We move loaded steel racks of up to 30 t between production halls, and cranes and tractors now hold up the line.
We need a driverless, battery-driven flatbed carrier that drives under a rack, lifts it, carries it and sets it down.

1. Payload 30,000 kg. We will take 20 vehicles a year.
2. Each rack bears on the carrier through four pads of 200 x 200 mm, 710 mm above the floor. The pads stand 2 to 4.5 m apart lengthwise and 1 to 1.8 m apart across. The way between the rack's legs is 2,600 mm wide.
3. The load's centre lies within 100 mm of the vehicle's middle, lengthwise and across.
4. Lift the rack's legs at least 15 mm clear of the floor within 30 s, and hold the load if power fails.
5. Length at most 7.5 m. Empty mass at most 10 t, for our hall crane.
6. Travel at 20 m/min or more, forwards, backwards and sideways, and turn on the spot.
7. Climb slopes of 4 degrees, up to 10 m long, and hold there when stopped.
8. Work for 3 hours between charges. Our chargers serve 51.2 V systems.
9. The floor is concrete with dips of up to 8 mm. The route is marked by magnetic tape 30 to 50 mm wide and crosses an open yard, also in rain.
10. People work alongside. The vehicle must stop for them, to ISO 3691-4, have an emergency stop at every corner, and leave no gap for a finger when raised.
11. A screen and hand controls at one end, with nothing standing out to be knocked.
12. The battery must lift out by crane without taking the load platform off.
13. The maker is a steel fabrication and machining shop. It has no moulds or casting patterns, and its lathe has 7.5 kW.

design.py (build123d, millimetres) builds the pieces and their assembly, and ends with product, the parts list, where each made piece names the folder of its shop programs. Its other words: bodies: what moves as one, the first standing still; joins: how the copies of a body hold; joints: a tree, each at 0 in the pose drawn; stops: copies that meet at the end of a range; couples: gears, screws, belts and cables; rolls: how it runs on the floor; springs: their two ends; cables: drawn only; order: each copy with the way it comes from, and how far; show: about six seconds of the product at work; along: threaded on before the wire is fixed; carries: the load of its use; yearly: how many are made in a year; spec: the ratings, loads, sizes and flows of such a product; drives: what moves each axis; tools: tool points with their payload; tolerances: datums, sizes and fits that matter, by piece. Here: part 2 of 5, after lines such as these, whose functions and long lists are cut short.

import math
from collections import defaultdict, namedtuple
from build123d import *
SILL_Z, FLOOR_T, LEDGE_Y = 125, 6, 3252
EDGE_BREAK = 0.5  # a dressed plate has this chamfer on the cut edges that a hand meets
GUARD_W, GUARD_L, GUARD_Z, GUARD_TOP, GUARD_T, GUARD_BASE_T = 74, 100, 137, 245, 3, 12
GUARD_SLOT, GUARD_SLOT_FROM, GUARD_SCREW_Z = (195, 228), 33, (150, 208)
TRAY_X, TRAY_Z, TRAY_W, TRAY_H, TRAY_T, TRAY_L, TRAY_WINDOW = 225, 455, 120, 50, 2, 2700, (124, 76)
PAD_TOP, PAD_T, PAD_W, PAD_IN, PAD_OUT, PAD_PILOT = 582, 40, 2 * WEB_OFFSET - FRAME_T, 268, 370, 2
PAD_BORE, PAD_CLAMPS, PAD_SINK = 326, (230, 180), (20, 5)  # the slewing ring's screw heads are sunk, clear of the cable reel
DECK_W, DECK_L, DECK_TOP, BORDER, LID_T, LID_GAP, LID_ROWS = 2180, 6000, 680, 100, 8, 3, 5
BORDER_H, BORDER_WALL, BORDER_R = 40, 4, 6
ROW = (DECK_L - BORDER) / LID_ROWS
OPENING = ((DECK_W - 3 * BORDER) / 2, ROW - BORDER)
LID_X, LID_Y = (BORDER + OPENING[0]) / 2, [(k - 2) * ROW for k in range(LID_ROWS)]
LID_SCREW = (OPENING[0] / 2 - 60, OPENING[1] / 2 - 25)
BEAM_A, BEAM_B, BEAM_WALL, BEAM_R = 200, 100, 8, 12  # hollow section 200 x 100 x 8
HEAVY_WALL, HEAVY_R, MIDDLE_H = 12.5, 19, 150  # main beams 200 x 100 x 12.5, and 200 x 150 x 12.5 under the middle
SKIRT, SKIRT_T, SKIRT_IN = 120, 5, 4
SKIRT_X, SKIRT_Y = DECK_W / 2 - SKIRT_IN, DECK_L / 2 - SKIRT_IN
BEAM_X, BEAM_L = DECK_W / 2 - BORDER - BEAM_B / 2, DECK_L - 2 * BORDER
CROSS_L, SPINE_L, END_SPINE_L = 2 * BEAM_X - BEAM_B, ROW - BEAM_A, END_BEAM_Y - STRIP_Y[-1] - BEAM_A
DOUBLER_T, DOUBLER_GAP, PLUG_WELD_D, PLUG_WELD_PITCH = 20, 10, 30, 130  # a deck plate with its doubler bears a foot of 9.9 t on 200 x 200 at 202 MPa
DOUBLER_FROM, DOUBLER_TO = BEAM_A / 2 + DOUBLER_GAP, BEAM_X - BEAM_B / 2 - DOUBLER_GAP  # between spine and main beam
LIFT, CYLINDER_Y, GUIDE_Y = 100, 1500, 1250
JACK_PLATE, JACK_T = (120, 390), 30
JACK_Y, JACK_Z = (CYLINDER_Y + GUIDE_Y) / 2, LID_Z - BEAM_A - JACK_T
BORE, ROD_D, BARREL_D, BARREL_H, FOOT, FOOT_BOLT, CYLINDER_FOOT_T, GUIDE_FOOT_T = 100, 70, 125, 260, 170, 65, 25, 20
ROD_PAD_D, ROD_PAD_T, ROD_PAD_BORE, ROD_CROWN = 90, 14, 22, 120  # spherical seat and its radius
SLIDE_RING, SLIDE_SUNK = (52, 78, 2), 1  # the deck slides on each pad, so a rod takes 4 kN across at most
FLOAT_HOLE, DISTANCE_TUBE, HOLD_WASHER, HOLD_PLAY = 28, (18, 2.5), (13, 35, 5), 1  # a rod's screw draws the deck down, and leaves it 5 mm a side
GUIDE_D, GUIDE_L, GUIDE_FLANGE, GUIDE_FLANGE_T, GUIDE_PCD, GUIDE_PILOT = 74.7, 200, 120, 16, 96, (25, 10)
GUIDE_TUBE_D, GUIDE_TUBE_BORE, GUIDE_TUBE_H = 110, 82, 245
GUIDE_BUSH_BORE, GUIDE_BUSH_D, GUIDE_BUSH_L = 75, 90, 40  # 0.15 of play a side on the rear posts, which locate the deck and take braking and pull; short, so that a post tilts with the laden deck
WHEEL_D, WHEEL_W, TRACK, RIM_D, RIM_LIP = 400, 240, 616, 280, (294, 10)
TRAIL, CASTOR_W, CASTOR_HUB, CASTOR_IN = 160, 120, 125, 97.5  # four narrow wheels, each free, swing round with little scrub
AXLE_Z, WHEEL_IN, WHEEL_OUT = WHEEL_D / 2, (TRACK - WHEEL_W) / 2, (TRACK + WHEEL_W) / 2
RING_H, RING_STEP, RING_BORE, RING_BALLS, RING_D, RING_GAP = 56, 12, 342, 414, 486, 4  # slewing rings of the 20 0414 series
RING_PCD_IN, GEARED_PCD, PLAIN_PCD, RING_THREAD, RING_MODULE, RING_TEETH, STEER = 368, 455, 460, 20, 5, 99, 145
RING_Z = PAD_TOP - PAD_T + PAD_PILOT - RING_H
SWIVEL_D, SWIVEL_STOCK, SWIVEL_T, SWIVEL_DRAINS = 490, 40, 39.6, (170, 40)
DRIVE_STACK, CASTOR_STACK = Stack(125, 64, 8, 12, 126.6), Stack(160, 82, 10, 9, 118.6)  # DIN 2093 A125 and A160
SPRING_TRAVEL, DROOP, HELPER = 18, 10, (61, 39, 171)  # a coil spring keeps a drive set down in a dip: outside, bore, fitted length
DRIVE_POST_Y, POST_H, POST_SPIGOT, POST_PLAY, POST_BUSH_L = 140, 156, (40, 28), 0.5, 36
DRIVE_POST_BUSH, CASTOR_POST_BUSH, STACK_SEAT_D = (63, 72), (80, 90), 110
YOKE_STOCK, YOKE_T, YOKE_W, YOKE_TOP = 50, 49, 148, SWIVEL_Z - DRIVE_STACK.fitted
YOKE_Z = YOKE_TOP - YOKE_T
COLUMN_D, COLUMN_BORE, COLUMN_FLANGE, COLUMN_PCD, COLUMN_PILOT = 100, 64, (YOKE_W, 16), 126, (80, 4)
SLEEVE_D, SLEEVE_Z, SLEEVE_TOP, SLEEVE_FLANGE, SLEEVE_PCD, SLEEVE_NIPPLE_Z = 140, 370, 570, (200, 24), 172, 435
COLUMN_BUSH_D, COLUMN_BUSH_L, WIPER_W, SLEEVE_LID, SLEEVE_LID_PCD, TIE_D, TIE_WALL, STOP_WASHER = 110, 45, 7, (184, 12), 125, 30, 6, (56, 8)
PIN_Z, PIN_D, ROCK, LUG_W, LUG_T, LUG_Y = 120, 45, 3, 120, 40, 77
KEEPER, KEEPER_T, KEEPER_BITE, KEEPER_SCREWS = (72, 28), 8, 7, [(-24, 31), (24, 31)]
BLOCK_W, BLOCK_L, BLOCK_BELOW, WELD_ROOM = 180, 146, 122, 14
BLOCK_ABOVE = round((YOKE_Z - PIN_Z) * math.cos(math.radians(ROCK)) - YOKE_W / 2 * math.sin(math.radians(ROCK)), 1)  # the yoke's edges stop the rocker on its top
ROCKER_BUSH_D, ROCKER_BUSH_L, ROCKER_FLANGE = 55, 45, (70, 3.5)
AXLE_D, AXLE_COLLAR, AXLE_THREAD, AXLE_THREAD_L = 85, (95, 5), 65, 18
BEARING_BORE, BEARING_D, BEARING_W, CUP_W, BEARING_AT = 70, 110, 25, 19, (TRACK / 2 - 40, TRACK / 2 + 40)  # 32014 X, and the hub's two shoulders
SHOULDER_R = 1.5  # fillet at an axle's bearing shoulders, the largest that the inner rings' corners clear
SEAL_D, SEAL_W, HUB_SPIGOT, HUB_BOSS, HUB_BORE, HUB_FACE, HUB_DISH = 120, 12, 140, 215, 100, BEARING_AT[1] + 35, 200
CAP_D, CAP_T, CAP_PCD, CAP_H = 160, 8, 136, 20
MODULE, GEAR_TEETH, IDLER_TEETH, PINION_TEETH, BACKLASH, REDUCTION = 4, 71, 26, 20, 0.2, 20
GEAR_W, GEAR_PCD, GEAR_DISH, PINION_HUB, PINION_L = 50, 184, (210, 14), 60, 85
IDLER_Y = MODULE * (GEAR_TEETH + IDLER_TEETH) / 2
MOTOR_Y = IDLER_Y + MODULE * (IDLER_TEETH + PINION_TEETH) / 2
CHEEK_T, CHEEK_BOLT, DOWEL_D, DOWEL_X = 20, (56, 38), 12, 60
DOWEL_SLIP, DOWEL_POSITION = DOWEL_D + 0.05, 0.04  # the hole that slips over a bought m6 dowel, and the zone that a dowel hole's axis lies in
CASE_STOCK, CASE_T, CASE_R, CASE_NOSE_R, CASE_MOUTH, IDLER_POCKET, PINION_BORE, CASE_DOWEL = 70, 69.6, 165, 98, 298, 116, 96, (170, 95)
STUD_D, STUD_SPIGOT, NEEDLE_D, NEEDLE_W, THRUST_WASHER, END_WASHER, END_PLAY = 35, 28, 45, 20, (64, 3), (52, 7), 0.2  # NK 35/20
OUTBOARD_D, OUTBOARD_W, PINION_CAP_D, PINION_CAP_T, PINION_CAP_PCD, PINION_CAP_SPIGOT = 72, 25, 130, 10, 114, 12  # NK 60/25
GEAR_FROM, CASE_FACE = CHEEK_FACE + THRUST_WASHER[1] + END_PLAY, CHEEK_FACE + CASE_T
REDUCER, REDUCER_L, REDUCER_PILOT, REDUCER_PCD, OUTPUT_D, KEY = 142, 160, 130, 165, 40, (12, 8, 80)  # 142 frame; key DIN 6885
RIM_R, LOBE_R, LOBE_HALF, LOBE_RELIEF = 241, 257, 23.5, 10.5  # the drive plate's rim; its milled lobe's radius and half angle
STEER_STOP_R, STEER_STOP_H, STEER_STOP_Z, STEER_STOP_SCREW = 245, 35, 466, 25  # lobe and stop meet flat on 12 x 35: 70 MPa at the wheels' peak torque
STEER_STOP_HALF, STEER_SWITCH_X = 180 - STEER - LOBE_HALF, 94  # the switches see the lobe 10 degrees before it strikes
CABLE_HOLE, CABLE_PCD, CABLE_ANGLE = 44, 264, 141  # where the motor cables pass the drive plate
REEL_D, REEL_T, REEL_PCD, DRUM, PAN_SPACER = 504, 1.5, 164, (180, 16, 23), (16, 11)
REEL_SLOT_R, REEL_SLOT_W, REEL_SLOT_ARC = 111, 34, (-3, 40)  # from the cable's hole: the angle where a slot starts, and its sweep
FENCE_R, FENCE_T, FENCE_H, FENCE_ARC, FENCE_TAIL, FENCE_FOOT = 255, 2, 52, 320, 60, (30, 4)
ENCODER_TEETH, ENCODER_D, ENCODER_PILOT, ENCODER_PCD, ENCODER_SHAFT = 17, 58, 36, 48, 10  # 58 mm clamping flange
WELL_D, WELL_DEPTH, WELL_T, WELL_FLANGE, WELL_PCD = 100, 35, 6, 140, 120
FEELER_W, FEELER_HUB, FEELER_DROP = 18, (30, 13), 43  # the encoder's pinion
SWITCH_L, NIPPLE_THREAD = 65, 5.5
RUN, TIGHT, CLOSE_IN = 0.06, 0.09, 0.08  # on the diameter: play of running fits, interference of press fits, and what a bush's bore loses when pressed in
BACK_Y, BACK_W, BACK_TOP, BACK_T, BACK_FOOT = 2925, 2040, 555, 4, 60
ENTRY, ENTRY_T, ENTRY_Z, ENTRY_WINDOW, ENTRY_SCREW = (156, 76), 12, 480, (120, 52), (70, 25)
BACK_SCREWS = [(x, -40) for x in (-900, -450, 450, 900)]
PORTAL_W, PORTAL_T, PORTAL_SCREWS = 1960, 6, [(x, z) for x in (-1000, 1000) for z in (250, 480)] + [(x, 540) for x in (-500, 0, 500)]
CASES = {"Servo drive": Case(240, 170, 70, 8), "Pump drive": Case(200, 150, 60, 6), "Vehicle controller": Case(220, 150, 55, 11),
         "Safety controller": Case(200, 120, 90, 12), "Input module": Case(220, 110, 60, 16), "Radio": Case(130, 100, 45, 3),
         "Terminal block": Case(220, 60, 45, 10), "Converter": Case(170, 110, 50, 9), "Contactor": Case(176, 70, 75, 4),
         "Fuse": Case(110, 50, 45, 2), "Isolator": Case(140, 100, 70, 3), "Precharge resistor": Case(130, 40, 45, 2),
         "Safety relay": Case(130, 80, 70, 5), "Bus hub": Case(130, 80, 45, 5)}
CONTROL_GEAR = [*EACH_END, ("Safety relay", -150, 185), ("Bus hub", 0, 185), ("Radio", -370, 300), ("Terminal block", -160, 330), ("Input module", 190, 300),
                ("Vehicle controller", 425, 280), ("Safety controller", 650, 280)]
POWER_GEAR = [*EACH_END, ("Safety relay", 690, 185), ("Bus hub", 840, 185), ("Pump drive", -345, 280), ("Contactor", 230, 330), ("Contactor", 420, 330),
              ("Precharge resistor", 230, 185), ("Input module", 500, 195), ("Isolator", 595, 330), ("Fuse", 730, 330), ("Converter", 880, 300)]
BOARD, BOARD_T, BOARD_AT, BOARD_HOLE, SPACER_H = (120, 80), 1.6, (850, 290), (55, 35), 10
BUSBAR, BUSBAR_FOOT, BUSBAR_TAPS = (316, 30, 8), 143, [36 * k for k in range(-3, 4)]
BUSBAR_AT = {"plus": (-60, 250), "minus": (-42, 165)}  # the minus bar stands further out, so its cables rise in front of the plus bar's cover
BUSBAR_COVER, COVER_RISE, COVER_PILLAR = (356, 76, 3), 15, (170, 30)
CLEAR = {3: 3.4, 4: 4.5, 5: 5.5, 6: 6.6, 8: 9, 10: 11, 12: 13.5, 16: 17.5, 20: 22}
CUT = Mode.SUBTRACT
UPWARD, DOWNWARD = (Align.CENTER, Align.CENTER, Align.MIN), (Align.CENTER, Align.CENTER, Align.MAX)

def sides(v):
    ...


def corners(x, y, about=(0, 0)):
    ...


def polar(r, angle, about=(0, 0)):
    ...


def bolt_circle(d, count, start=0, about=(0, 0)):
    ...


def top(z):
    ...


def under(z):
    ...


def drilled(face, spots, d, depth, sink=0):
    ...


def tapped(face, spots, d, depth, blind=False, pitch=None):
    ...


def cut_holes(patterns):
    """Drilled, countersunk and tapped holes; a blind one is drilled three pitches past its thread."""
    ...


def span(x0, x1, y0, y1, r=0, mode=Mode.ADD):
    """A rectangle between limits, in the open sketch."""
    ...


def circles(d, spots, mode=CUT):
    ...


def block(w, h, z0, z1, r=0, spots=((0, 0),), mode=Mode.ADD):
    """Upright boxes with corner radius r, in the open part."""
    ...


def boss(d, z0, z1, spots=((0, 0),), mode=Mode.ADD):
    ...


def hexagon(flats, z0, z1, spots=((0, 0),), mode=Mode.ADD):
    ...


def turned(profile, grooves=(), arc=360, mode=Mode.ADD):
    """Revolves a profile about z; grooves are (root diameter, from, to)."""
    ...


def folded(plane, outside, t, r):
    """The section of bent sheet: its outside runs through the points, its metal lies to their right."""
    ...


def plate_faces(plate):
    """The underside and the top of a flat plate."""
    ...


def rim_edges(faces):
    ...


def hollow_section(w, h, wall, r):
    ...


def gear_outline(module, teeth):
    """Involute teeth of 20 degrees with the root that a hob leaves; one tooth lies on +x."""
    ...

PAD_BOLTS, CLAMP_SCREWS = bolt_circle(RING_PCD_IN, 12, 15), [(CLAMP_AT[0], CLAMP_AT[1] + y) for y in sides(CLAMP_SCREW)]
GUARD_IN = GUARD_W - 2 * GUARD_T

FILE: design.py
def make_guard_front():
    with BuildPart() as plate:
        with BuildSketch():
            Rectangle(GUARD_IN, GUARD_SLOT[0] - GUARD_Z)
            Circle(19, mode=CUT)  # shows the scanner's status lamps
        extrude(amount=GUARD_T)
    return plate.part


# ================================================================ deck
BORDER_HOLES = [drilled(under(-BORDER_H / 2), [(0, 0)], 6, BORDER_WALL)]  # vent for welding


def mitred_border(length):
    extrude(hollow_section(BORDER, BORDER_H, BORDER_WALL, BORDER_R), length / 2, both=True)
    for side in sides(1):
        split(bisect_by=Plane((side * (length - BORDER) / 2, 0, 0), z_dir=(-side, 1, 0)))
    cut_holes(BORDER_HOLES)


def make_side_border():
    with BuildPart() as tube:
        mitred_border(DECK_L)
    return tube.part


def make_end_border():
    with BuildPart() as tube:
        mitred_border(DECK_W)
    return tube.part


MAIN_BEAM_HOLES = [tapped(top(BEAM_A / 2), [(y + v, BEAM_X - LID_X - LID_SCREW[0]) for y in LID_Y for v in sides(LID_SCREW[1])], 8, HEAVY_WALL),
                   drilled(top(BEAM_A / 2), [(y, 0) for y in sides(CYLINDER_Y)], HOLD_WASHER[1] + 1, HEAVY_WALL),  # for the rod's screw and washer
                   drilled(under(-BEAM_A / 2), [(y, 0) for y in sides(CYLINDER_Y)], FLOAT_HOLE, HEAVY_WALL)]
INNER_LID_SCREWS = corners(LID_X - LID_SCREW[0], ROW / 2 - LID_SCREW[1])
CROSS_BEAM_HOLES, MIDDLE_BEAM_HOLES = [tapped(top(BEAM_B / 2), INNER_LID_SCREWS, 8, BEAM_WALL)], [tapped(top(MIDDLE_H / 2), INNER_LID_SCREWS, 8, HEAVY_WALL)]
SPINE_HOLES, MIDDLE_SPINE_HOLES = [drilled(under(-BEAM_B / 2), [(0, 0)], 6, BEAM_WALL)], [drilled(Plane.XZ.offset(BEAM_A / 2), [(0, 0)], 6, HEAVY_WALL)]  # vents for welding


def make_main_beam():
    with BuildPart() as tube:
        extrude(hollow_section(BEAM_B, BEAM_A, HEAVY_WALL, HEAVY_R), BEAM_L / 2, both=True)
        cut_holes(MAIN_BEAM_HOLES)
    return tube.part


def make_middle_cross_beam():
    with BuildPart() as tube:
        extrude(hollow_section(BEAM_A, MIDDLE_H, HEAVY_WALL, HEAVY_R), CROSS_L / 2, both=True)
        cut_holes(MIDDLE_BEAM_HOLES)
    return tube.part


def make_middle_spine_beam():
    with BuildPart() as tube:
        extrude(hollow_section(BEAM_A, MIDDLE_H, HEAVY_WALL, HEAVY_R), SPINE_L / 2, both=True)
        cut_holes(MIDDLE_SPINE_HOLES)
    return tube.part


def make_cross_beam():
    with BuildPart() as tube:
        extrude(hollow_section(BEAM_A, BEAM_B, BEAM_WALL, BEAM_R), CROSS_L / 2, both=True)
        cut_holes(CROSS_BEAM_HOLES)
    return tube.part


def make_spine_beam():
    with BuildPart() as tube:
        extrude(hollow_section(BEAM_A, BEAM_B, BEAM_WALL, BEAM_R), SPINE_L / 2, both=True)
        cut_holes(SPINE_HOLES)
    return tube.part


def make_end_spine_beam():
    with BuildPart() as tube:
        extrude(hollow_section(BEAM_A, BEAM_B, BEAM_WALL, BEAM_R), END_SPINE_L / 2, both=True)
        cut_holes(SPINE_HOLES)
    return tube.part


def make_centre_strip():
    with BuildPart() as flat:
        Box(BEAM_L, BORDER, LID_T)
    return flat.part


def make_cross_strip():
    with BuildPart() as flat:
        Box(OPENING[0], BORDER, LID_T)
    return flat.part


SIDE_SKIRT_L, END_SKIRT_L = 2 * SKIRT_Y, 2 * (SKIRT_X - SKIRT_T)


def make_side_skirt():
    with BuildPart() as flat:
        Box(SIDE_SKIRT_L, SKIRT_T, SKIRT)
    return flat.part


def make_end_skirt():
    with BuildPart() as flat:
        Box(END_SKIRT_L, SKIRT_T, SKIRT)
    return flat.part


LID_HOLES = [drilled(top(LID_T), corners(*LID_SCREW), CLEAR[8], LID_T, sink=18)]


def make_deck_plate(dressed=True):
    with BuildPart() as lid:
        with BuildSketch():
            RectangleRounded(OPENING[0] - 2 * LID_GAP, OPENING[1] - 2 * LID_GAP, 4)
        extrude(amount=LID_T)
        if dressed:
            chamfer(rim_edges(plate_faces(lid)), EDGE_BREAK)
        cut_holes(LID_HOLES)
    return lid.part


def doubler(bay):
    """Hangs between the beams; it is welded to its deck plate all round, and through each hole."""
    size = (DOUBLER_TO - DOUBLER_FROM, bay - 2 * DOUBLER_GAP)
    with BuildSketch() as outline:
        RectangleRounded(*size, 15)
        with GridLocations(PLUG_WELD_PITCH, PLUG_WELD_PITCH, *[round(v / PLUG_WELD_PITCH) for v in size]):
            Circle(PLUG_WELD_D / 2, mode=CUT)
    extrude(outline.sketch, DOUBLER_T)


def make_doubler():
    with BuildPart() as plate:
        doubler(SPINE_L)
    return plate.part


def make_end_doubler():
    with BuildPart() as plate:
        doubler(END_SPINE_L)
    return plate.part


JACK_POST, JACK_ROD, SLIDE_SEAT_D = (0, GUIDE_Y - JACK_Y), (0, CYLINDER_Y - JACK_Y), SLIDE_RING[1] + 0.2
JACK_HOLES = [tapped(top(JACK_T), bolt_circle(GUIDE_PCD, 4, 45, JACK_POST), 12, JACK_T), drilled(top(JACK_T), [JACK_POST], GUIDE_PILOT[0], JACK_T),
              drilled(top(JACK_T), [JACK_ROD], FLOAT_HOLE, JACK_T)]


def make_jack_plate(seat=True):
    with BuildPart() as plate:
        with BuildSketch():
            RectangleRounded(*JACK_PLATE, 10)
        extrude(amount=JACK_T)
        if seat:
            boss(SLIDE_SEAT_D, 0, SLIDE_SUNK, [JACK_ROD], CUT)
        cut_holes(JACK_HOLES)
    return plate.part


DECK_POST_HOLES = [drilled(top(0), bolt_circle(GUIDE_PCD, 4, 45), CLEAR[12], GUIDE_FLANGE_T)]


def deck_post_profile(d):
    """A flanged, piloted post, and the relief under its flange."""
    return ([(0, -GUIDE_L), (d, -GUIDE_L, 4), (d, -GUIDE_FLANGE_T), (GUIDE_FLANGE, -GUIDE_FLANGE_T, 1), (GUIDE_FLANGE, 0, 1),
             (GUIDE_PILOT[0] - 0.1, 0), (GUIDE_PILOT[0] - 0.1, GUIDE_PILOT[1], 1), (0, GUIDE_PILOT[1])], [(d - 2, -GUIDE_FLANGE_T - 4, -GUIDE_FLANGE_T)])


def make_deck_post(d):
    with BuildPart() as post:
        turned(*deck_post_profile(d))
        cut_holes(DECK_POST_HOLES)
    return post.part


GUIDE_TUBE = [(GUIDE_TUBE_BORE, 0), (GUIDE_TUBE_D, 0, 1), (GUIDE_TUBE_D, GUIDE_TUBE_H, 1), (GUIDE_BUSH_D, GUIDE_TUBE_H, 1),
              (GUIDE_BUSH_D, GUIDE_TUBE_H - GUIDE_BUSH_L), (GUIDE_TUBE_BORE, GUIDE_TUBE_H - GUIDE_BUSH_L)]
GUIDE_TUBE_HOLES = [drilled(Plane.YZ.offset(GUIDE_TUBE_D / 2), [(0, 30)], 6, GUIDE_TUBE_D / 2)]  # lets the air out under the post


def make_guide_tube():
    with BuildPart() as tube:
        turned(GUIDE_TUBE)
        cut_holes(GUIDE_TUBE_HOLES)
    return tube.part


GUIDE_FOOT_HOLES = [drilled(top(GUIDE_FOOT_T), corners(FOOT_BOLT, FOOT_BOLT), CLEAR[20], GUIDE_FOOT_T)]  # wide: a foot is set to its post


def make_guide_foot():
    with BuildPart() as foot:
        with BuildSketch():
            RectangleRounded(FOOT, FOOT, 15)
        extrude(amount=GUIDE_FOOT_T)
        cut_holes(GUIDE_FOOT_HOLES)
    return foot.part


ROD_PAD_DISH = 66
ROD_PAD_H = ROD_PAD_T + ROD_CROWN - math.sqrt(ROD_CROWN**2 - ROD_PAD_DISH**2 / 4)
ROD_PAD = [(ROD_PAD_BORE, -ROD_PAD_H), (ROD_PAD_D, -ROD_PAD_H, 1), (ROD_PAD_D, 0, 1), (ROD_PAD_BORE, 0)]
ROD_PAD_Z = JACK_Z + SLIDE_SUNK - SLIDE_RING[2]
ROD_END_Z, HOLD_Z = ROD_PAD_Z - ROD_PAD_T - 0.5, JACK_Z + JACK_T + HEAVY_WALL + HOLD_PLAY  # the spot face on a rod's crown, and the washer inside the main beam
DISTANCE_L = HOLD_Z - ROD_END_Z


def make_rod_pad():
    """Spherical seat on a rod's crown; the deck's slide ring runs on its ground top."""
    with BuildPart() as pad:
        turned(ROD_PAD)
        with Locations((0, 0, -ROD_PAD_T - ROD_CROWN)):
            Sphere(ROD_CROWN, mode=CUT)
    return pad.part


def make_distance_tube():
    """A rod's screw is tightened on it, and not on the deck."""
    with BuildPart() as tube:
        d, wall = DISTANCE_TUBE
        boss(d, 0, DISTANCE_L)
        boss(d - 2 * wall, 0, DISTANCE_L, mode=CUT)
    return tube.part


# ================================================================ wheel sets
def ring_of(bore, d, length, lead=1):
    return [(bore, 0, lead), (d, 0, lead), (d, length, lead), (bore, length, lead)]


DRIVE_POSTS, CASTOR_POSTS = [(0, y) for y in sides(DRIVE_POST_Y)], [(0, TRAIL)]
GEARED_BOLTS, PLAIN_BOLTS = bolt_circle(GEARED_PCD, 10), bolt_circle(PLAIN_PCD, 10)
SLEEVE_BOLTS, COLUMN_BOLTS = bolt_circle(SLEEVE_PCD, 8, 22.5), bolt_circle(COLUMN_PCD, 12, 15)
CABLE_HOLES = bolt_circle(CABLE_PCD, 2, CABLE_ANGLE)
DRIVE_PLATE_HOLES, CASTOR_PLATE_HOLES = [[drilled(top(SWIVEL_T), bolts, CLEAR[12], SWIVEL_T), tapped(top(SWIVEL_T), SLEEVE_BOLTS, 16, SWIVEL_T),
                                          drilled(top(SWIVEL_T), corners(*SWIVEL_DRAINS), CLEAR[8], SWIVEL_T)] for bolts in (GEARED_BOLTS, PLAIN_BOLTS)]


def make_drive_plate(stock=0):
    """The lobe's radial flanks strike the steering stop; the cutter runs out in a relief at their roots."""
    with BuildPart() as plate:
        with BuildSketch():
            Circle(LOBE_R)
            Polygon((0, 0), *[polar(SWIVEL_D, 90 + a) for a in sides(LOBE_HALF)], align=None, mode=Mode.INTERSECT)
            if stock:
                offset(amount=stock)
            Circle(RIM_R)
            circles(2 * (LOBE_RELIEF - stock), [polar(LOBE_RELIEF, 90 + side * (LOBE_HALF + 90), polar(RIM_R, 90 + side * LOBE_HALF)) for side in sides(1)])
            Circle(SLEEVE_D / 2, mode=CUT)
            circles(DRIVE_POST_BUSH[1], DRIVE_POSTS)
            circles(CABLE_HOLE, CABLE_HOLES)
        extrude(amount=SWIVEL_T)
        cut_holes(DRIVE_PLATE_HOLES)
    return plate.part


def make_castor_plate():
    with BuildPart() as plate:
        with BuildSketch():
            Circle(SWIVEL_D / 2)
            Circle(SLEEVE_D / 2, mode=CUT)
            circles(CASTOR_POST_BUSH[1], CASTOR_POSTS)
        extrude(amount=SWIVEL_T)
        cut_holes(CASTOR_PLATE_HOLES)
    return plate.part


YOKE_HOLES = [tapped(top(YOKE_T), COLUMN_BOLTS, 12, 24, True)]
DRIVE_YOKE_ENDS, CASTOR_YOKE_ENDS = sides(DRIVE_POST_Y + DRIVE_STACK.d / 2 + 4), (-YOKE_W / 2 - 5, TRAIL + LUG_Y + LUG_T + 18)


def yoke_plate(ends, posts, seats):
    """Carries the column, and the spring stacks on their posts."""
    with BuildSketch() as outline:
        span(*sides(YOKE_W / 2), *ends, 20)
    extrude(outline.sketch, YOKE_T)
    if seats:
        for (d, depth), spots in ((COLUMN_PILOT, [(0, 0)]), (POST_SPIGOT, posts)):
            boss(d, YOKE_T - depth - 1, YOKE_T, spots, CUT)
        cut_holes(YOKE_HOLES)


def make_drive_yoke(seats=True):
    with BuildPart() as yoke:
        yoke_plate(DRIVE_YOKE_ENDS, DRIVE_POSTS, seats)
    return yoke.part


def make_castor_yoke(seats=True):
    with BuildPart() as yoke:
        yoke_plate(CASTOR_YOKE_ENDS, CASTOR_POSTS, seats)
    return yoke.part


LUG_HOLES = [tapped(top(LUG_T), KEEPER_SCREWS, 8, 16, True)]


def make_yoke_lug():
    with BuildPart() as lug:
        with BuildSketch():
            Circle(LUG_W / 2)
            span(*sides(LUG_W / 2), 0, YOKE_Z - PIN_Z)
            Circle(PIN_D / 2, mode=CUT)
        extrude(amount=LUG_T)
        cut_holes(LUG_HOLES)
    return lug.part


COLUMN_H, COLUMN_FLOOR = SLEEVE_TOP - SPRING_TRAVEL - YOKE_TOP, SLEEVE_TOP - HELPER[2] - YOKE_TOP
COLUMN = [(0, -COLUMN_PILOT[1]), (COLUMN_PILOT[0] - RUN, -COLUMN_PILOT[1], 1), (COLUMN_PILOT[0] - RUN, 0), (COLUMN_FLANGE[0], 0, 1), (*COLUMN_FLANGE, 1),
          (COLUMN_D - 2 * RUN, COLUMN_FLANGE[1]), (COLUMN_D - 2 * RUN, COLUMN_H, 3), (COLUMN_BORE, COLUMN_H, 1), (COLUMN_BORE, COLUMN_FLOOR), (0, COLUMN_FLOOR)]
COLUMN_RELIEF = [(COLUMN_D - 2, COLUMN_FLANGE[1], COLUMN_FLANGE[1] + 4)]
COLUMN_HOLES = [drilled(under(0), COLUMN_BOLTS, CLEAR[12], COLUMN_FLANGE[1]), tapped(top(COLUMN_FLOOR), [(0, 0)], 16, 26, True)]


def make_column():
    """Leads pull, braking and side force into the sleeve; its top meets the lid at the end of the travel."""
    with BuildPart() as column:
        turned(COLUMN, COLUMN_RELIEF)
        cut_holes(COLUMN_HOLES)
    return column.part


SLEEVE_ENDS, GREASE_ROOM_D = (SLEEVE_Z - RING_Z, SLEEVE_TOP - RING_Z), COLUMN_D + 6
BUSH_SHOULDERS = (SLEEVE_ENDS[0] + WIPER_W + 1 + COLUMN_BUSH_L, SLEEVE_ENDS[1] - SPRING_TRAVEL - DROOP - COLUMN_BUSH_L)
SLEEVE = [(COLUMN_BUSH_D, SLEEVE_ENDS[0], 1), (SLEEVE_D - 2 * RUN, SLEEVE_ENDS[0], 2), (SLEEVE_D - 2 * RUN, 0), (SLEEVE_FLANGE[0], 0, 1), (*SLEEVE_FLANGE, 1), (SLEEVE_D, SLEEVE_FLANGE[1]),
          (SLEEVE_D, SLEEVE_ENDS[1], 1), (COLUMN_BUSH_D, SLEEVE_ENDS[1], 1), (COLUMN_BUSH_D, BUSH_SHOULDERS[1]), (GREASE_ROOM_D, BUSH_SHOULDERS[1]),
          (GREASE_ROOM_D, BUSH_SHOULDERS[0]), (COLUMN_BUSH_D, BUSH_SHOULDERS[0])]
SLEEVE_LID_SCREWS = bolt_circle(SLEEVE_LID_PCD, 8)
SLEEVE_NIPPLE = Plane((*polar(SLEEVE_D / 2 - RUN, 45), SLEEVE_NIPPLE_Z - RING_Z), z_dir=(1, 1, 0))
SLEEVE_HOLES = [drilled(top(SLEEVE_FLANGE[1]), SLEEVE_BOLTS, CLEAR[16], SLEEVE_FLANGE[1]), tapped(top(SLEEVE_ENDS[1]), SLEEVE_LID_SCREWS, 8, 18, True),
                tapped(SLEEVE_NIPPLE, [(0, 0)], 8, 18, pitch=1)]


def make_sleeve():
    """Holds the column's two bushes, with a grease room between them; z = 0 is the swivel plate's top."""
    with BuildPart() as sleeve:
        turned(SLEEVE)
        cut_holes(SLEEVE_HOLES)
    return sleeve.part


REEL_SCREWS = bolt_circle(REEL_PCD, 4, 22.5)
SLEEVE_LID_HOLES, DRUM_HOLES = [tapped(top(SLEEVE_LID[1]), REEL_SCREWS, 8, SLEEVE_LID[1])], [drilled(top(DRUM[2]), REEL_SCREWS, CLEAR[8], DRUM[2])]


def make_sleeve_lid():
    with BuildPart() as lid:
        with BuildSketch():
            Circle(SLEEVE_LID[0] / 2)
            Circle(TIE_D / 2 + 1, mode=CUT)
            circles(CLEAR[8], SLEEVE_LID_SCREWS)
        extrude(amount=SLEEVE_LID[1])
        cut_holes(SLEEVE_LID_HOLES)
    return lid.part


TIE_TOP = SLEEVE_TOP + SLEEVE_LID[1] + DROOP
TIE_L = TIE_TOP - YOKE_TOP - COLUMN_FLOOR


def make_tie_tube():
    """Stands in the column, and carries the stop washer above the lid."""
    with BuildPart() as tube:
        boss(TIE_D, 0, TIE_L)
        boss(TIE_D - 2 * TIE_WALL, 0, TIE_L, mode=CUT)
    return tube.part


REBOUND_WASHER = [(CLEAR[16], 0), (STOP_WASHER[0], 0, 1), (STOP_WASHER[0], STOP_WASHER[1] + DROOP, 1), (TIE_D + 1, STOP_WASHER[1] + DROOP, 0.5), (TIE_D + 1, STOP_WASHER[1]), (CLEAR[16], STOP_WASHER[1])]


def make_stop_washer():
    """Flat face down it lets a drive set droop; rim down it holds a castor up."""
    with BuildPart() as washer:
        turned(REBOUND_WASHER)
    return washer.part


def post_profile(bush):
    """A post guides its discs, and keeps the yoke from turning about the column."""
    d, (spigot, depth) = bush[0] - POST_PLAY, POST_SPIGOT
    return [(0, -depth), (spigot + TIGHT, -depth, 1.5), (spigot + TIGHT, 0), (d, 0, 0.5), (d, POST_H, 3), (0, POST_H)]


SPRING_POST, CASTOR_POST = post_profile(DRIVE_POST_BUSH), post_profile(CASTOR_POST_BUSH)


def make_spring_post():
    with BuildPart() as post:
        turned(SPRING_POST)
    return post.part


def make_castor_post():
    with BuildPart() as post:
        turned(CASTOR_POST)
    return post.part


STACK_SEAT_T = round(DRIVE_STACK.fitted - CASTOR_STACK.fitted)


def make_stack_seat():
    with BuildPart() as seat:
        boss(STACK_SEAT_D, 0, STACK_SEAT_T)
        boss(CASTOR_POST_BUSH[0] + POST_PLAY, 0, STACK_SEAT_T, mode=CUT)
    return seat.part


COLUMN_BUSH = ring_of(COLUMN_D + CLOSE_IN, COLUMN_BUSH_D + TIGHT, COLUMN_BUSH_L)
ROCKER_BUSH = [(PIN_D + CLOSE_IN, -ROCKER_BUSH_L, 1), (ROCKER_BUSH_D + TIGHT, -ROCKER_BUSH_L, 1), (ROCKER_BUSH_D + TIGHT, 0), (ROCKER_FLANGE[0], 0), (*ROCKER_FLANGE, 0.5), (PIN_D + CLOSE_IN, ROCKER_FLANGE[1], 1)]


def make_column_bush():
    with BuildPart() as bush:
        turned(COLUMN_BUSH)
    return bush.part


def make_rocker_bush():
    with BuildPart() as bush:
        turned(ROCKER_BUSH)
    return bush.part


PIN_HALF = LUG_Y + LUG_T
ROCKER_PIN = [(0, -PIN_HALF), (PIN_D - RUN, -PIN_HALF, 2), (PIN_D - RUN, PIN_HALF + 2 * KEEPER_T, 1), (0, PIN_HALF + 2 * KEEPER_T)]
KEEPER_SLOT = (PIN_HALF - 0.1, PIN_HALF + KEEPER_T + 0.3)


def make_rocker_pin():
    with BuildPart() as pin:
        turned(ROCKER_PIN)
        block(2 * PIN_D, 2 * KEEPER_BITE, *KEEPER_SLOT, spots=[(0, PIN_D / 2)], mode=CUT)
    return pin.part


def make_keeper():
    with BuildPart() as keeper:
        with BuildSketch():
            edge = PIN_D / 2 - KEEPER_BITE + 0.1
            span(*sides(KEEPER[0] / 2), edge, edge + KEEPER[1], 4)
            circles(CLEAR[8], KEEPER_SCREWS)
        extrude(amount=KEEPER_T)
    return keeper.part


BLOCK_TOP = PIN_Z - AXLE_Z + BLOCK_ABOVE
DOWELS, BLOCK_FACES = [(x, 0) for x in sides(DOWEL_X)], (top(BLOCK_W / 2), under(-BLOCK_W / 2))

BLOCK_HOLES = [tapped(face, corners(*CHEEK_BOLT), 12, 24, True) for face in BLOCK_FACES]
ROCKER_SEAT = [drilled(Plane((side * BLOCK_L / 2, PIN_Z - AXLE_Z, 0), z_dir=(side, 0, 0)), [(0, 0)], ROCKER_BUSH_D, BLOCK_L, ROCKER_BUSH_D + 2) for side in sides(1)]
BLOCK_NIPPLE = Plane.XZ.offset(BLOCK_BELOW)
BLOCK_NIPPLE_HOLES = [tapped(BLOCK_NIPPLE, [(0, 0)], 8, 16, pitch=1)]  # into the grease room between the two bushes


def make_axle_block():
    """The rocker: the axle runs along z, the rocker pin along x below it. The chamfers clear the lugs' welds."""
    with BuildPart() as rocker:
        with BuildSketch() as outline:
            span(*sides(BLOCK_L / 2), -BLOCK_BELOW, BLOCK_TOP)
            chamfer(outline.vertices().group_by(Axis.Y)[-1], WELD_ROOM)
            Circle(AXLE_D / 2, mode=CUT)
        extrude(amount=BLOCK_W / 2, both=True)
        boss(AXLE_COLLAR[0] + 1, BLOCK_W / 2 - AXLE_COLLAR[1], BLOCK_W / 2, mode=CUT)
        cut_holes([*ROCKER_SEAT, *BLOCK_HOLES, *BLOCK_NIPPLE_HOLES, *[drilled(face, DOWELS, DOWEL_D, CHEEK_T) for face in BLOCK_FACES]])
    return rocker.part


def axle_profile(shoulder, nut):
    """The profile, and the reliefs of its two threads."""
    seat, end, collar = nut - 2, nut + AXLE_THREAD_L, BLOCK_W / 2 - AXLE_COLLAR[1]
    spindle = [(AXLE_D - RUN, shoulder, 2), (BEARING_BORE, shoulder), (BEARING_BORE, seat, 1), (AXLE_THREAD, seat), (AXLE_THREAD, end, 1.5), (0, end)]
    middle = [(AXLE_D - RUN, -BLOCK_W / 2), (AXLE_D + TIGHT, 3 - BLOCK_W / 2), (AXLE_D + TIGHT, collar), (AXLE_COLLAR[0], collar), (AXLE_COLLAR[0], BLOCK_W / 2 - 0.2), (AXLE_D - RUN, BLOCK_W / 2 - 0.2)]
    return [*[(d, -z, *c) for d, z, *c in spindle[::-1]], *middle, *spindle], [(AXLE_THREAD - 3, -seat - 4, -seat), (AXLE_THREAD - 3, seat, seat + 4)]


DRIVE_NUT, CASTOR_NUT = BEARING_AT[1] + BEARING_W, CASTOR_IN + 2 * CASTOR_HUB
AXLE, CASTOR_AXLE = axle_profile(BEARING_AT[0] - BEARING_W, DRIVE_NUT), axle_profile(CASTOR_IN, CASTOR_NUT)


def shoulder_corners(axle):
    """Where the two bearing seats meet their shoulders."""
    seats = axle.edges().filter_by(GeomType.CIRCLE).filter_by(lambda edge: math.isclose(edge.radius, BEARING_BORE / 2))
    return seats.sort_by(Axis.Z)[1:-1]


def make_axle():
    with BuildPart() as axle:
        turned(*AXLE)
        fillet(shoulder_corners(axle), SHOULDER_R)
    return axle.part


def make_castor_axle():
    with BuildPart() as axle:
        turned(*CASTOR_AXLE)
        fillet(shoulder_corners(axle), SHOULDER_R)
    return axle.part


HUB_NOSE, GEAR_FACE, LIP_FROM = GEAR_FROM + GEAR_DISH[1], GEAR_FROM + GEAR_W, WHEEL_IN - RIM_LIP[1]
TYRE_SEAT, CUP_SEAT, NEEDLE_SEAT = RIM_D + 0.3, BEARING_D - 0.06, NEEDLE_D - 0.05
HUB = [(SEAL_D, HUB_NOSE, 1), (HUB_SPIGOT - RUN, HUB_NOSE, 1), (HUB_SPIGOT - RUN, GEAR_FACE), (HUB_BOSS, GEAR_FACE), (HUB_BOSS, LIP_FROM), (RIM_LIP[0], LIP_FROM, 1),
       (RIM_LIP[0], WHEEL_IN), (TYRE_SEAT, WHEEL_IN), (TYRE_SEAT, WHEEL_OUT, 3), (HUB_DISH + 30, WHEEL_OUT), (HUB_DISH, HUB_FACE), (CUP_SEAT, HUB_FACE, 1), (CUP_SEAT, BEARING_AT[1]),
       (HUB_BORE, BEARING_AT[1]), (HUB_BORE, BEARING_AT[0]), (CUP_SEAT, BEARING_AT[0]), (CUP_SEAT, BEARING_AT[0] - BEARING_W), (BEARING_D + 2, BEARING_AT[0] - BEARING_W - 3),
       (BEARING_D + 2, HUB_NOSE + SEAL_W, 1), (SEAL_D, HUB_NOSE + SEAL_W)]
GEAR_BOLTS, CAP_BOLTS = bolt_circle(GEAR_PCD, 8), bolt_circle(CAP_PCD, 4, 45)
HUB_HOLES = [tapped(top(HUB_FACE), CAP_BOLTS, 8, 16, True), tapped(under(GEAR_FACE), GEAR_BOLTS, 12, 28, True)]


def make_hub():
    """z is measured from the middle of the axle."""
    with BuildPart() as hub:
        turned(HUB)
        cut_holes(HUB_HOLES)
    return hub.part


HUB_CAP = [(96, -4), (BEARING_D - 2 * RUN, -4, 1), (BEARING_D - 2 * RUN, 0), (CAP_D, 0), (CAP_D, CAP_T, 1), (112, CAP_T), (112, CAP_H, 4), (0, CAP_H), (0, CAP_H - 6), (96, CAP_H - 6)]
HUB_CAP_HOLES = [drilled(top(CAP_T), CAP_BOLTS, CLEAR[8], CAP_T)]


def make_hub_cap():
    with BuildPart() as cap:
        turned(HUB_CAP)
        cut_holes(HUB_CAP_HOLES)
    return cap.part


def gear_blank(module, teeth, bore, width):
    return [(bore, 0, 1), (module * (teeth + 2), 0), (module * (teeth + 2), width), (bore, width, 1)]


WHEEL_GEAR = [*gear_blank(MODULE, GEAR_TEETH, GEAR_DISH[0], GEAR_W)[:3], (HUB_SPIGOT, GEAR_W, 1), (HUB_SPIGOT, GEAR_DISH[1], 1), GEAR_DISH]
IDLER_GEAR = gear_blank(MODULE, IDLER_TEETH, NEEDLE_SEAT, GEAR_W)
PINION = [*gear_blank(MODULE, PINION_TEETH, OUTPUT_D, GEAR_W)[:3], (PINION_HUB - 0.04, GEAR_W), (PINION_HUB - 0.04, PINION_L, 1), (OUTPUT_D, PINION_L, 1)]
KEYWAY_TOP = OUTPUT_D / 2 + 3.3
WHEEL_GEAR_HOLES = [drilled(top(GEAR_W), GEAR_BOLTS, CLEAR[12], GEAR_W - GEAR_DISH[1])]


def make_wheel_gear():
    """Dished for its own screws' heads and the cheek's."""
    with BuildPart() as gear:
        extrude(gear_outline(MODULE, GEAR_TEETH), GEAR_W)
        dish, depth = GEAR_DISH
        turned([(0, 0), (dish + 2, 0), (dish, 1), (dish, depth), (HUB_SPIGOT, depth, 1), (HUB_SPIGOT, GEAR_W - 1), (HUB_SPIGOT + 2, GEAR_W), (0, GEAR_W)], mode=CUT)
        cut_holes(WHEEL_GEAR_HOLES)
    return gear.part


def make_idler_gear():
    with BuildPart() as gear:
        extrude(gear_outline(MODULE, IDLER_TEETH), GEAR_W)
        cut_holes([drilled(face, [(0, 0)], NEEDLE_SEAT, GEAR_W, NEEDLE_SEAT + 2) for face in (top(GEAR_W), under(0))])
    return gear.part


def make_pinion():
    """Its hub is the raceway of the outboard needle bearing."""
    with BuildPart() as gear:
        extrude(gear_outline(MODULE, PINION_TEETH), GEAR_W)
        turned([(0, GEAR_W), *PINION[3:5], (0, PINION_L)])
        cut_holes([drilled(face, [(0, 0)], OUTPUT_D, PINION_L, OUTPUT_D + 2) for face in (top(PINION_L), under(0))])
        block(KEYWAY_TOP, KEY[0], 0, PINION_L, spots=[(KEYWAY_TOP / 2, 0)], mode=CUT)
    return gear.part


REDUCER_BOLTS, PINION_CAP_SCREWS = bolt_circle(REDUCER_PCD, 4, 45), bolt_circle(PINION_CAP_PCD, 3)
CASE_BOLTS, CASE_DOWELS = bolt_circle(REDUCER_PCD, 4, 45, (MOTOR_Y, 0)), [(CASE_DOWEL[0], y) for y in sides(CASE_DOWEL[1])]
CASE_SCREWS = [polar((CASE_R + CASE_MOUTH / 2) / 2, a) for a in range(60, 301, 40)]
FLANK_SCREWS = [(x, y) for x, half in ((130, 118), (MOTOR_Y, 84)) for y in sides(half)]
CHEEK_HOLES = [drilled(top(CHEEK_T), corners(*CHEEK_BOLT) + CASE_BOLTS, CLEAR[12], CHEEK_T), drilled(under(0), CASE_SCREWS, CLEAR[6], CHEEK_T, sink=13.5),
               drilled(under(0), FLANK_SCREWS, CLEAR[8], CHEEK_T, sink=18)]
CHEEK_BORES = [(AXLE_D + 0.1, 0), (STUD_SPIGOT, IDLER_Y), (REDUCER_PILOT + 0.1, MOTOR_Y)]


def case_outline():
    """Round the wheel gear and round the reducer, with straight flanks between."""
    angle, nose = math.degrees(math.acos((CASE_R - CASE_NOSE_R) / MOTOR_Y)), (MOTOR_Y, 0)
    with BuildSketch() as outline:
        with BuildLine():
            big, small = CenterArc((0, 0), CASE_R, angle, 360 - 2 * angle), CenterArc(nose, CASE_NOSE_R, -angle, 2 * angle)
            Line(big @ 1, small @ 0)
            Line(small @ 1, big @ 0)
        make_face()
    return outline.sketch


def make_gear_cheek():
    """Back wall of the gear case. It holds axle, idler and reducer at their centre distances; two dowels take the wheel's torque."""
    with BuildPart() as cheek:
        extrude(case_outline(), CHEEK_T)
        for d, x in CHEEK_BORES:
            boss(d, 0, CHEEK_T, [(x, 0)], CUT)
        boss(DOWEL_SLIP, 0, CHEEK_T, DOWELS, CUT)
        boss(DOWEL_D, 0, CHEEK_T, CASE_DOWELS, CUT)
        cut_holes(CHEEK_HOLES)
    return cheek.part


POCKET_DEPTH = GEAR_W + 2 * (THRUST_WASHER[1] + END_PLAY)
CASE_HOLES = [drilled(top(CASE_T), CASE_BOLTS, CLEAR[12], CASE_T), tapped(under(0), CASE_SCREWS, 6, 18, True), tapped(under(0), FLANK_SCREWS, 8, 20, True),
              drilled(top(CASE_T), FLANK_SCREWS, 6.8, CASE_T - 20), tapped(top(CASE_T), bolt_circle(PINION_CAP_PCD, 3, 0, (MOTOR_Y, 0)), 6, 14, True)]


def make_gear_case(machined=True):
    """Shuts the three gears in with their grease; the hub's V-ring runs on its face."""
    with BuildPart() as case:
        extrude(case_outline(), CASE_T)
        boss(CASE_MOUTH, 0, CASE_T, mode=CUT)
        boss(PINION_BORE, 0, CASE_T, [(MOTOR_Y, 0)], CUT)
        if machined:
            boss(IDLER_POCKET, 0, POCKET_DEPTH, [(IDLER_Y, 0)], CUT)
            boss(STUD_SPIGOT, 0, CASE_T, [(IDLER_Y, 0)], CUT)
            boss(DOWEL_SLIP, 0, CHEEK_T, CASE_DOWELS, CUT)
            cut_holes(CASE_HOLES)
    return case.part


OUTBOARD_SEAT, OUTBOARD_END, PINION_CAP_H = OUTBOARD_D - 0.06, OUTBOARD_W + 2 - PINION_CAP_SPIGOT, 34
PINION_CAP = [(OUTBOARD_SEAT, -PINION_CAP_SPIGOT, 1), (PINION_BORE - RUN, -PINION_CAP_SPIGOT, 1), (PINION_BORE - RUN, 0), (PINION_CAP_D, 0), (PINION_CAP_D, PINION_CAP_T, 1), (92, PINION_CAP_T),
              (92, PINION_CAP_H, 3), (0, PINION_CAP_H), (0, PINION_CAP_H - 6), (PINION_HUB + 4, PINION_CAP_H - 6), (PINION_HUB + 4, OUTBOARD_END), (OUTBOARD_SEAT, OUTBOARD_END)]
PINION_CAP_HOLES = [drilled(top(PINION_CAP_T), PINION_CAP_SCREWS, CLEAR[6], PINION_CAP_T)]


def make_pinion_cap():
    """Carries the outboard bearing, which takes the tooth force off the reducer's shaft."""
    with BuildPart() as cap:
        turned(PINION_CAP)
        cut_holes(PINION_CAP_HOLES)
    return cap.part


STUD_SHOULDER, STUD_END = POCKET_DEPTH - END_PLAY, CASE_T - 0.6
IDLER_STUD = [(0, -CHEEK_T), (STUD_SPIGOT + RUN, -CHEEK_T, 1), (STUD_SPIGOT + RUN, 0), (STUD_D - 0.04, 0, 0.5), (STUD_D - 0.04, STUD_SHOULDER, 1), (STUD_SPIGOT - 0.04, STUD_SHOULDER),
              (STUD_SPIGOT - 0.04, STUD_END, 1), (0, STUD_END)]
IDLER_STUD_HOLES = [drilled(Plane((STUD_D / 2, 0, POCKET_DEPTH / 2), z_dir=(1, 0, 0)), [(0, 0)], 6, STUD_D), drilled(under(-CHEEK_T), [(0, 0)], 5, CHEEK_T + POCKET_DEPTH / 2 - 1),
                    tapped(under(-CHEEK_T), [(0, 0)], 8, 8, True, pitch=1)]


def make_idler_stud():
    """Borne at both ends. Grease goes through it to the needles, and on into the case."""
    with BuildPart() as stud:
        turned(IDLER_STUD)
        cut_holes(IDLER_STUD_HOLES)
    return stud.part


def make_thrust_washer():
    with BuildPart() as washer:
        boss(THRUST_WASHER[0], 0, THRUST_WASHER[1])
        boss(STUD_D + 0.6, 0, THRUST_WASHER[1], mode=CUT)
    return washer.part


GEAR_WASHER = [(CLEAR[8], 0), (END_WASHER[0], 0, 0.5), (END_WASHER[0], END_WASHER[1], 1), (CLEAR[8], END_WASHER[1])]
GEAR_WASHER_HOLES = [drilled(top(END_WASHER[1]), [(0, 0)], CLEAR[8], END_WASHER[1], sink=18)]


def make_gear_washer():
    with BuildPart() as washer:
        turned(GEAR_WASHER)
        cut_holes(GEAR_WASHER_HOLES)
    return washer.part


STEER_STOP_DEPTH = PAD_IN - STEER_STOP_R * math.cos(math.radians(STEER_STOP_HALF))
STEER_STOP_HOLES = [tapped(Plane.XZ, [(x, STEER_STOP_H / 2) for x in sides(STEER_STOP_SCREW)], 16, STEER_STOP_DEPTH)]


def make_steering_stop():
    """Its back lies on the diaphragm; its face follows the drive plate's rim, and its flanks point at the swivel's axis."""
    with BuildPart() as stop:
        with BuildSketch():
            axis = (0, PAD_IN)
            Polygon(axis, *[(x, 0) for x in sides(PAD_IN * math.tan(math.radians(STEER_STOP_HALF)))], align=None)
            circles(2 * STEER_STOP_R, [axis])
        extrude(amount=STEER_STOP_H)
        cut_holes(STEER_STOP_HOLES)
    return stop.part


REEL_SLOTS = {"Reel floor": (CABLE_ANGLE, CABLE_ANGLE - 180), "Reel shelf": (CABLE_ANGLE - 180,), "Reel top": ()}


def reel_slot(angle, wider=0):
    start, sweep = REEL_SLOT_ARC
    with BuildSketch(mode=Mode.PRIVATE) as slot:
        with BuildLine(mode=Mode.PRIVATE) as middle:
            CenterArc((0, 0), REEL_SLOT_R, angle + start, sweep)
        SlotArc(middle.edge(), REEL_SLOT_W + 2 * wider)
    return slot.sketch


def reel_disc(name):
    """The reel turns with the set, and carries the coils all the way from its drums to the fence; each rim is deburred and rounded."""
    boss(REEL_D, 0, REEL_T)
    boss(DRUM[0] - 2 * DRUM[1], 0, REEL_T, mode=CUT)
    boss(CLEAR[8], 0, REEL_T, REEL_SCREWS, CUT)
    for angle in REEL_SLOTS[name]:
        extrude(reel_slot(angle), REEL_T, dir=(0, 0, 1), mode=CUT)


def make_reel_floor():
    with BuildPart() as disc:
        reel_disc("Reel floor")
    return disc.part


def make_reel_shelf():
    with BuildPart() as disc:
        reel_disc("Reel shelf")
    return disc.part


def make_reel_top():
    with BuildPart() as disc:
        reel_disc("Reel top")
    return disc.part


def make_cable_drum():
    """A coil's core, and the spacer between two discs of the reel."""
    with BuildPart() as drum:
        d, wall, h = DRUM
        boss(d, 0, h)
        boss(d - 2 * wall, 0, h, mode=CUT)
        cut_holes(DRUM_HOLES)
    return drum.part


def make_coil_fence():
    """Stands round the reel; the coils lie against it when they unwind, and come in along its tail."""
    with BuildPart() as fence:
        with BuildSketch():
            Circle(FENCE_R + FENCE_T)
            Circle(FENCE_R, mode=CUT)
            Polygon((0, 0), polar(REEL_D, 90), polar(REEL_D, 450 - FENCE_ARC), align=None, mode=CUT)
            span(-FENCE_TAIL, 0, FENCE_R, FENCE_R + FENCE_T)
        extrude(amount=FENCE_H)
    return fence.part


def make_fence_foot():
    with BuildPart() as foot:
        (w, t), reach = FENCE_FOOT, math.hypot(*PAD_CLAMPS)
        with BuildSketch():
            Circle(w / 2)
            span(FENCE_R - reach - w / 2, 0, *sides(w / 2))
            circles(2 * (FENCE_R + FENCE_T), [(-reach, 0)])
            Circle(CLEAR[8] / 2, mode=CUT)
        extrude(amount=t)
    return foot.part


WELL_FLOOR = -WELL_DEPTH - WELL_T
ENCODER_WELL = [(ENCODER_PILOT + 0.1, WELL_FLOOR), (WELL_D - 1, WELL_FLOOR, 1), (WELL_D - 1, 0), (WELL_FLANGE, 0), (WELL_FLANGE, WELL_T, 1), (88, WELL_T, 1),
                (88, -WELL_DEPTH), (ENCODER_PILOT + 0.1, -WELL_DEPTH, 0.5)]
ENCODER_SCREWS = bolt_circle(ENCODER_PCD, 3)
WELL_HOLES = [drilled(top(WELL_T), bolt_circle(WELL_PCD, 3, 90), CLEAR[6], WELL_T), drilled(under(WELL_FLOOR), ENCODER_SCREWS, CLEAR[4], WELL_T)]


def make_encoder_well():
    with BuildPart() as well:
        turned(ENCODER_WELL)
        cut_holes(WELL_HOLES)
    return well.part


FEELER_H, FEELER_D = FEELER_W + FEELER_HUB[1], RING_MODULE * (ENCODER_TEETH + 2)
ENCODER_PINION = [(ENCODER_SHAFT, 0), (FEELER_D, 0), (FEELER_D, FEELER_W), (FEELER_HUB[0], FEELER_W), (FEELER_HUB[0], FEELER_H), (ENCODER_SHAFT, FEELER_H)]
FEELER_SCREW = Plane.YZ.offset(FEELER_HUB[0] / 2).shift_origin((FEELER_HUB[0] / 2, 0, FEELER_H - 6))
ENCODER_PINION_HOLES = [tapped(FEELER_SCREW, [(0, 0)], 5, FEELER_HUB[0] / 2 - 3)]


def make_encoder_pinion():
    with BuildPart() as gear:
        extrude(gear_outline(RING_MODULE, ENCODER_TEETH), FEELER_W)
        boss(FEELER_HUB[0], FEELER_W, FEELER_H)
        boss(ENCODER_SHAFT, 0, FEELER_H, mode=CUT)
        cut_holes(ENCODER_PINION_HOLES)
    return gear.part


# ================================================================ cabinets
def case_screws(name, about=(0, 0)):
    case = CASES[name]
    return corners(case.w / 2 - 7, case.h / 2 - 10, about) if case.h > 130 else [(about[0] + x, about[1]) for x in sides(case.w / 2 - 7)]


def backplate_holes(gear):
    return tapped(top(BACK_T), [p for name, x, z in gear for p in case_screws(name, (x, z))] + ENTRY_SCREWS, 4, BACK_T)


ENTRY_SCREWS = [p for x in sides(TRAY_X) for p in corners(*ENTRY_SCREW, (x, ENTRY_Z))]
BUSBAR_FEET, COVER_PILLARS = [(x, 0) for x in sides(BUSBAR_FOOT)], corners(*COVER_PILLAR, (0, COVER_RISE))
PLATE_FEET, PLATE_PILLARS = [[(x + u, z + v) for x, z in BUSBAR_AT.values() for u, v in spots] for spots in (BUSBAR_FEET, COVER_PILLARS)]
CONTROL_PLATE_HOLES = [backplate_holes(CONTROL_GEAR), tapped(top(BACK_T), corners(*BOARD_HOLE, BOARD_AT), 3, BACK_T)]
POWER_PLATE_HOLES = [backplate_holes(POWER_GEAR), drilled(top(BACK_T), PLATE_FEET, CLEAR[6], BACK_T), tapped(top(BACK_T), PLATE_PILLARS, 4, BACK_T)]


def backplate():
    extrude(folded(Plane.YZ, [(SILL_Z, -BACK_FOOT), (SILL_Z, BACK_T), (BACK_TOP, BACK_T)], BACK_T, BACK_T), BACK_W / 2, both=True)
    block(*ENTRY_WINDOW, 0, BACK_T, 3, [(x, ENTRY_Z) for x in sides(TRAY_X)], CUT)
    cut_holes([drilled(Plane.XZ.offset(-SILL_Z), BACK_SCREWS, 8, BACK_T), drilled(top(BACK_T), PORTAL_SCREWS, 8, BACK_T)])


def make_control_plate():
    with BuildPart() as plate:
        backplate()
        cut_holes(CONTROL_PLATE_HOLES)
    return plate.part


def make_power_plate():
    with BuildPart() as plate:
        backplate()
        cut_holes(POWER_PLATE_HOLES)
    return plate.part


BUSBAR_HOLES = [tapped(top(BUSBAR[2]), [(x, 0) for x in BUSBAR_TAPS[:-1]], 8, BUSBAR[2]), tapped(top(BUSBAR[2]), [(BUSBAR_TAPS[-1], 0)], 10, BUSBAR[2]),
                drilled(top(BUSBAR[2]), BUSBAR_FEET, CLEAR[6], BUSBAR[2])]


def make_busbar():
    """Its studs are bolts from behind: their heads take the nuts' pull, and the copper's threads only keep them in place."""
    with BuildPart() as bar:
        Box(*BUSBAR, align=UPWARD)
        cut_holes(BUSBAR_HOLES)
    return bar.part


def make_busbar_cover():
    with BuildPart() as cover:
        with BuildSketch():
            RectangleRounded(*BUSBAR_COVER[:2], 5)
            circles(CLEAR[4], corners(*COVER_PILLAR))
        extrude(amount=BUSBAR_COVER[2])
    return cover.part


def make_output_board():
    """Four low-side switches: raise valve, lower valve, lamps and sounder."""
    with BuildPart() as board:
        with BuildSketch():
            Rectangle(*BOARD)
            circles(3.2, corners(*BOARD_HOLE))
        extrude(amount=BOARD_T)
    return board.part


# ================================================================ bought units
def make_tyre():
    bore = TYRE_SEAT - TIGHT  # its steel band is 280 as sold, 0.3 under the seat, and is drawn nearly as stretched by the press
    with BuildPart() as tyre:
        turned([(bore, WHEEL_IN), (WHEEL_D - 14, WHEEL_IN), (WHEEL_D, WHEEL_IN + 8), (WHEEL_D, WHEEL_OUT - 8), (WHEEL_D - 14, WHEEL_OUT), (bore, WHEEL_OUT)])
    return tyre.part


CASTOR_RACE = [(90, -10), (110, -10), (110, 10), (90, 10)]


def make_castor_wheel():
    """Cast centre with its tread and the bearings' outer rings."""
    with BuildPart() as wheel:
        edge, hub = CASTOR_W / 2, CASTOR_HUB / 2 - 1
        half = [(110.1, 10.05), (90.1, 10.05), (90.1, hub), (150, hub), (160, 14), (300, 14), (310, edge), (WHEEL_D - 14, edge), (WHEEL_D, edge - 8)]
        turned([*[(d, -z) for d, z in half], *half[::-1]])
    return wheel.part


def make_castor_wheel_sleeve():
    """The inner rings with their spacer, and the envelope of the balls."""
    with BuildPart() as sleeve:
        end = CASTOR_HUB / 2
        turned([(BEARING_BORE, -end, 1.5), (90, -end), *CASTOR_RACE, (90, end), (BEARING_BORE, end, 1.5)])
    return sleeve.part


def make_v_ring():
    """Its lip is drawn into the face that it presses on."""
    with BuildPart() as seal:
        d, lip = RIM_LIP[0], CASE_FACE - 0.3
        turned([(d, lip + 3), (d + 11, lip), (d + 13, lip + 0.8), (d + 4, lip + 4), (d + 10, lip + 4.5), (d + 10, WHEEL_IN), (d, WHEEL_IN)])
    return seal.part


def make_wiper():
    with BuildPart() as wiper:
        turned([(COLUMN_D - 2 * RUN, 0), (COLUMN_D + 5, 2), (COLUMN_BUSH_D, 2), (COLUMN_BUSH_D, WIPER_W, 0.5), (COLUMN_D + 2, WIPER_W)])
    return wiper.part


def make_plain_bush(bore, d, length):
    with BuildPart() as bush:
        turned(ring_of(bore, d, length))
    return bush.part


def make_grease_nipple():
    with BuildPart() as nipple:
        turned([(0, -NIPPLE_THREAD), (8, -NIPPLE_THREAD, 0.6), (8, 0), (5, 0), (5, 6), (6.5, 7), (6.5, 8.5), (4, 10.5), (0, 10.5)])
        hexagon(9, 0, 3)
    return nipple.part


def make_bearing_cup():
    with BuildPart() as cup:
        turned([(95, 0), (BEARING_D, 0, 1), (BEARING_D, CUP_W, 0.5), (105, CUP_W)])
    return cup.part


def make_bearing_cone():
    """Inner ring with its rollers and cage."""
    with BuildPart() as cone:
        turned([(BEARING_BORE, 0, 1), (82, 0), (82, 1.9), (95.95, 1.9), (104.95, CUP_W), (88, CUP_W + 2), (88, BEARING_W), (BEARING_BORE, BEARING_W, 1.5)])
    return cone.part


def make_lip_seal():
    with BuildPart() as seal:
        turned([(AXLE_D + 6, 0), (SEAL_D, 0), (SEAL_D, SEAL_W, 0.5), (SEAL_D - 6, SEAL_W), (SEAL_D - 6, 3), (AXLE_D + 9, 3), (AXLE_D + 6, 10), (AXLE_D - RUN, 8)])
    return seal.part


def make_locknut():
    with BuildPart() as nut:
        turned([(AXLE_THREAD, 0), (85, 0, 2), (85, 14, 1), (AXLE_THREAD, 14)])
        with PolarLocations(42.5, 4):
            Box(6, 7, 14, align=UPWARD, mode=CUT)
    return nut.part


def make_needle_bearing(bore, d, width):
    with BuildPart() as bearing:
        turned([(bore, 0), (d, 0, 0.5), (d, width, 0.5), (bore, width)])
    return bearing.part


def make_spring_stack(discs):
    """Discs in series; the first bears on its outer edge at z = 0."""
    with BuildPart() as stack:
        d, bore, t, count, h = discs
        step = h / count
        dish, land = step - t, 3
        outside = [p for k in range(1, count, 2) for p in ((d, k * step - dish), (bore + land, k * step), (d, k * step + dish))]
        last = [(d, h - dish), (bore + land, h), (bore, h)] if count % 2 else [(d, h), (d - land, h), (bore, h - dish)]
        inside = [p for k in range(2, count, 2)[::-1] for p in ((bore, k * step + dish), (d - land, k * step), (bore, k * step - dish))]
        turned([(d - land, 0), (d, 0), *outside, *last, *inside, (bore, dish)])
    return stack.part


def make_helper_spring():
    with BuildPart() as spring:
        d, bore, length = HELPER
        boss(d, 0, length)
        boss(bore, 0, length, mode=CUT)
    return spring.part


INNER_RING_HOLES = [tapped(top(RING_H), PAD_BOLTS, 12, RING_THREAD)]
GEARED_RING_HOLES, PLAIN_RING_HOLES = [[tapped(under(0), bolts, 12, RING_THREAD)] for bolts in (GEARED_BOLTS, PLAIN_BOLTS)]


def ball_row(play):
    """The envelope of the balls in their four-point raceway."""
    return [(RING_BALLS - 20 - play, RING_H / 2), (RING_BALLS, RING_H / 2 - 10 - play / 2), (RING_BALLS + 20 + play, RING_H / 2), (RING_BALLS, RING_H / 2 + 10 + play / 2)]


def outer_race(holes):
    boss(RING_BALLS + RING_GAP, 0, RING_H, mode=CUT)
    turned(ball_row(0.1), mode=CUT)
    cut_holes(holes)
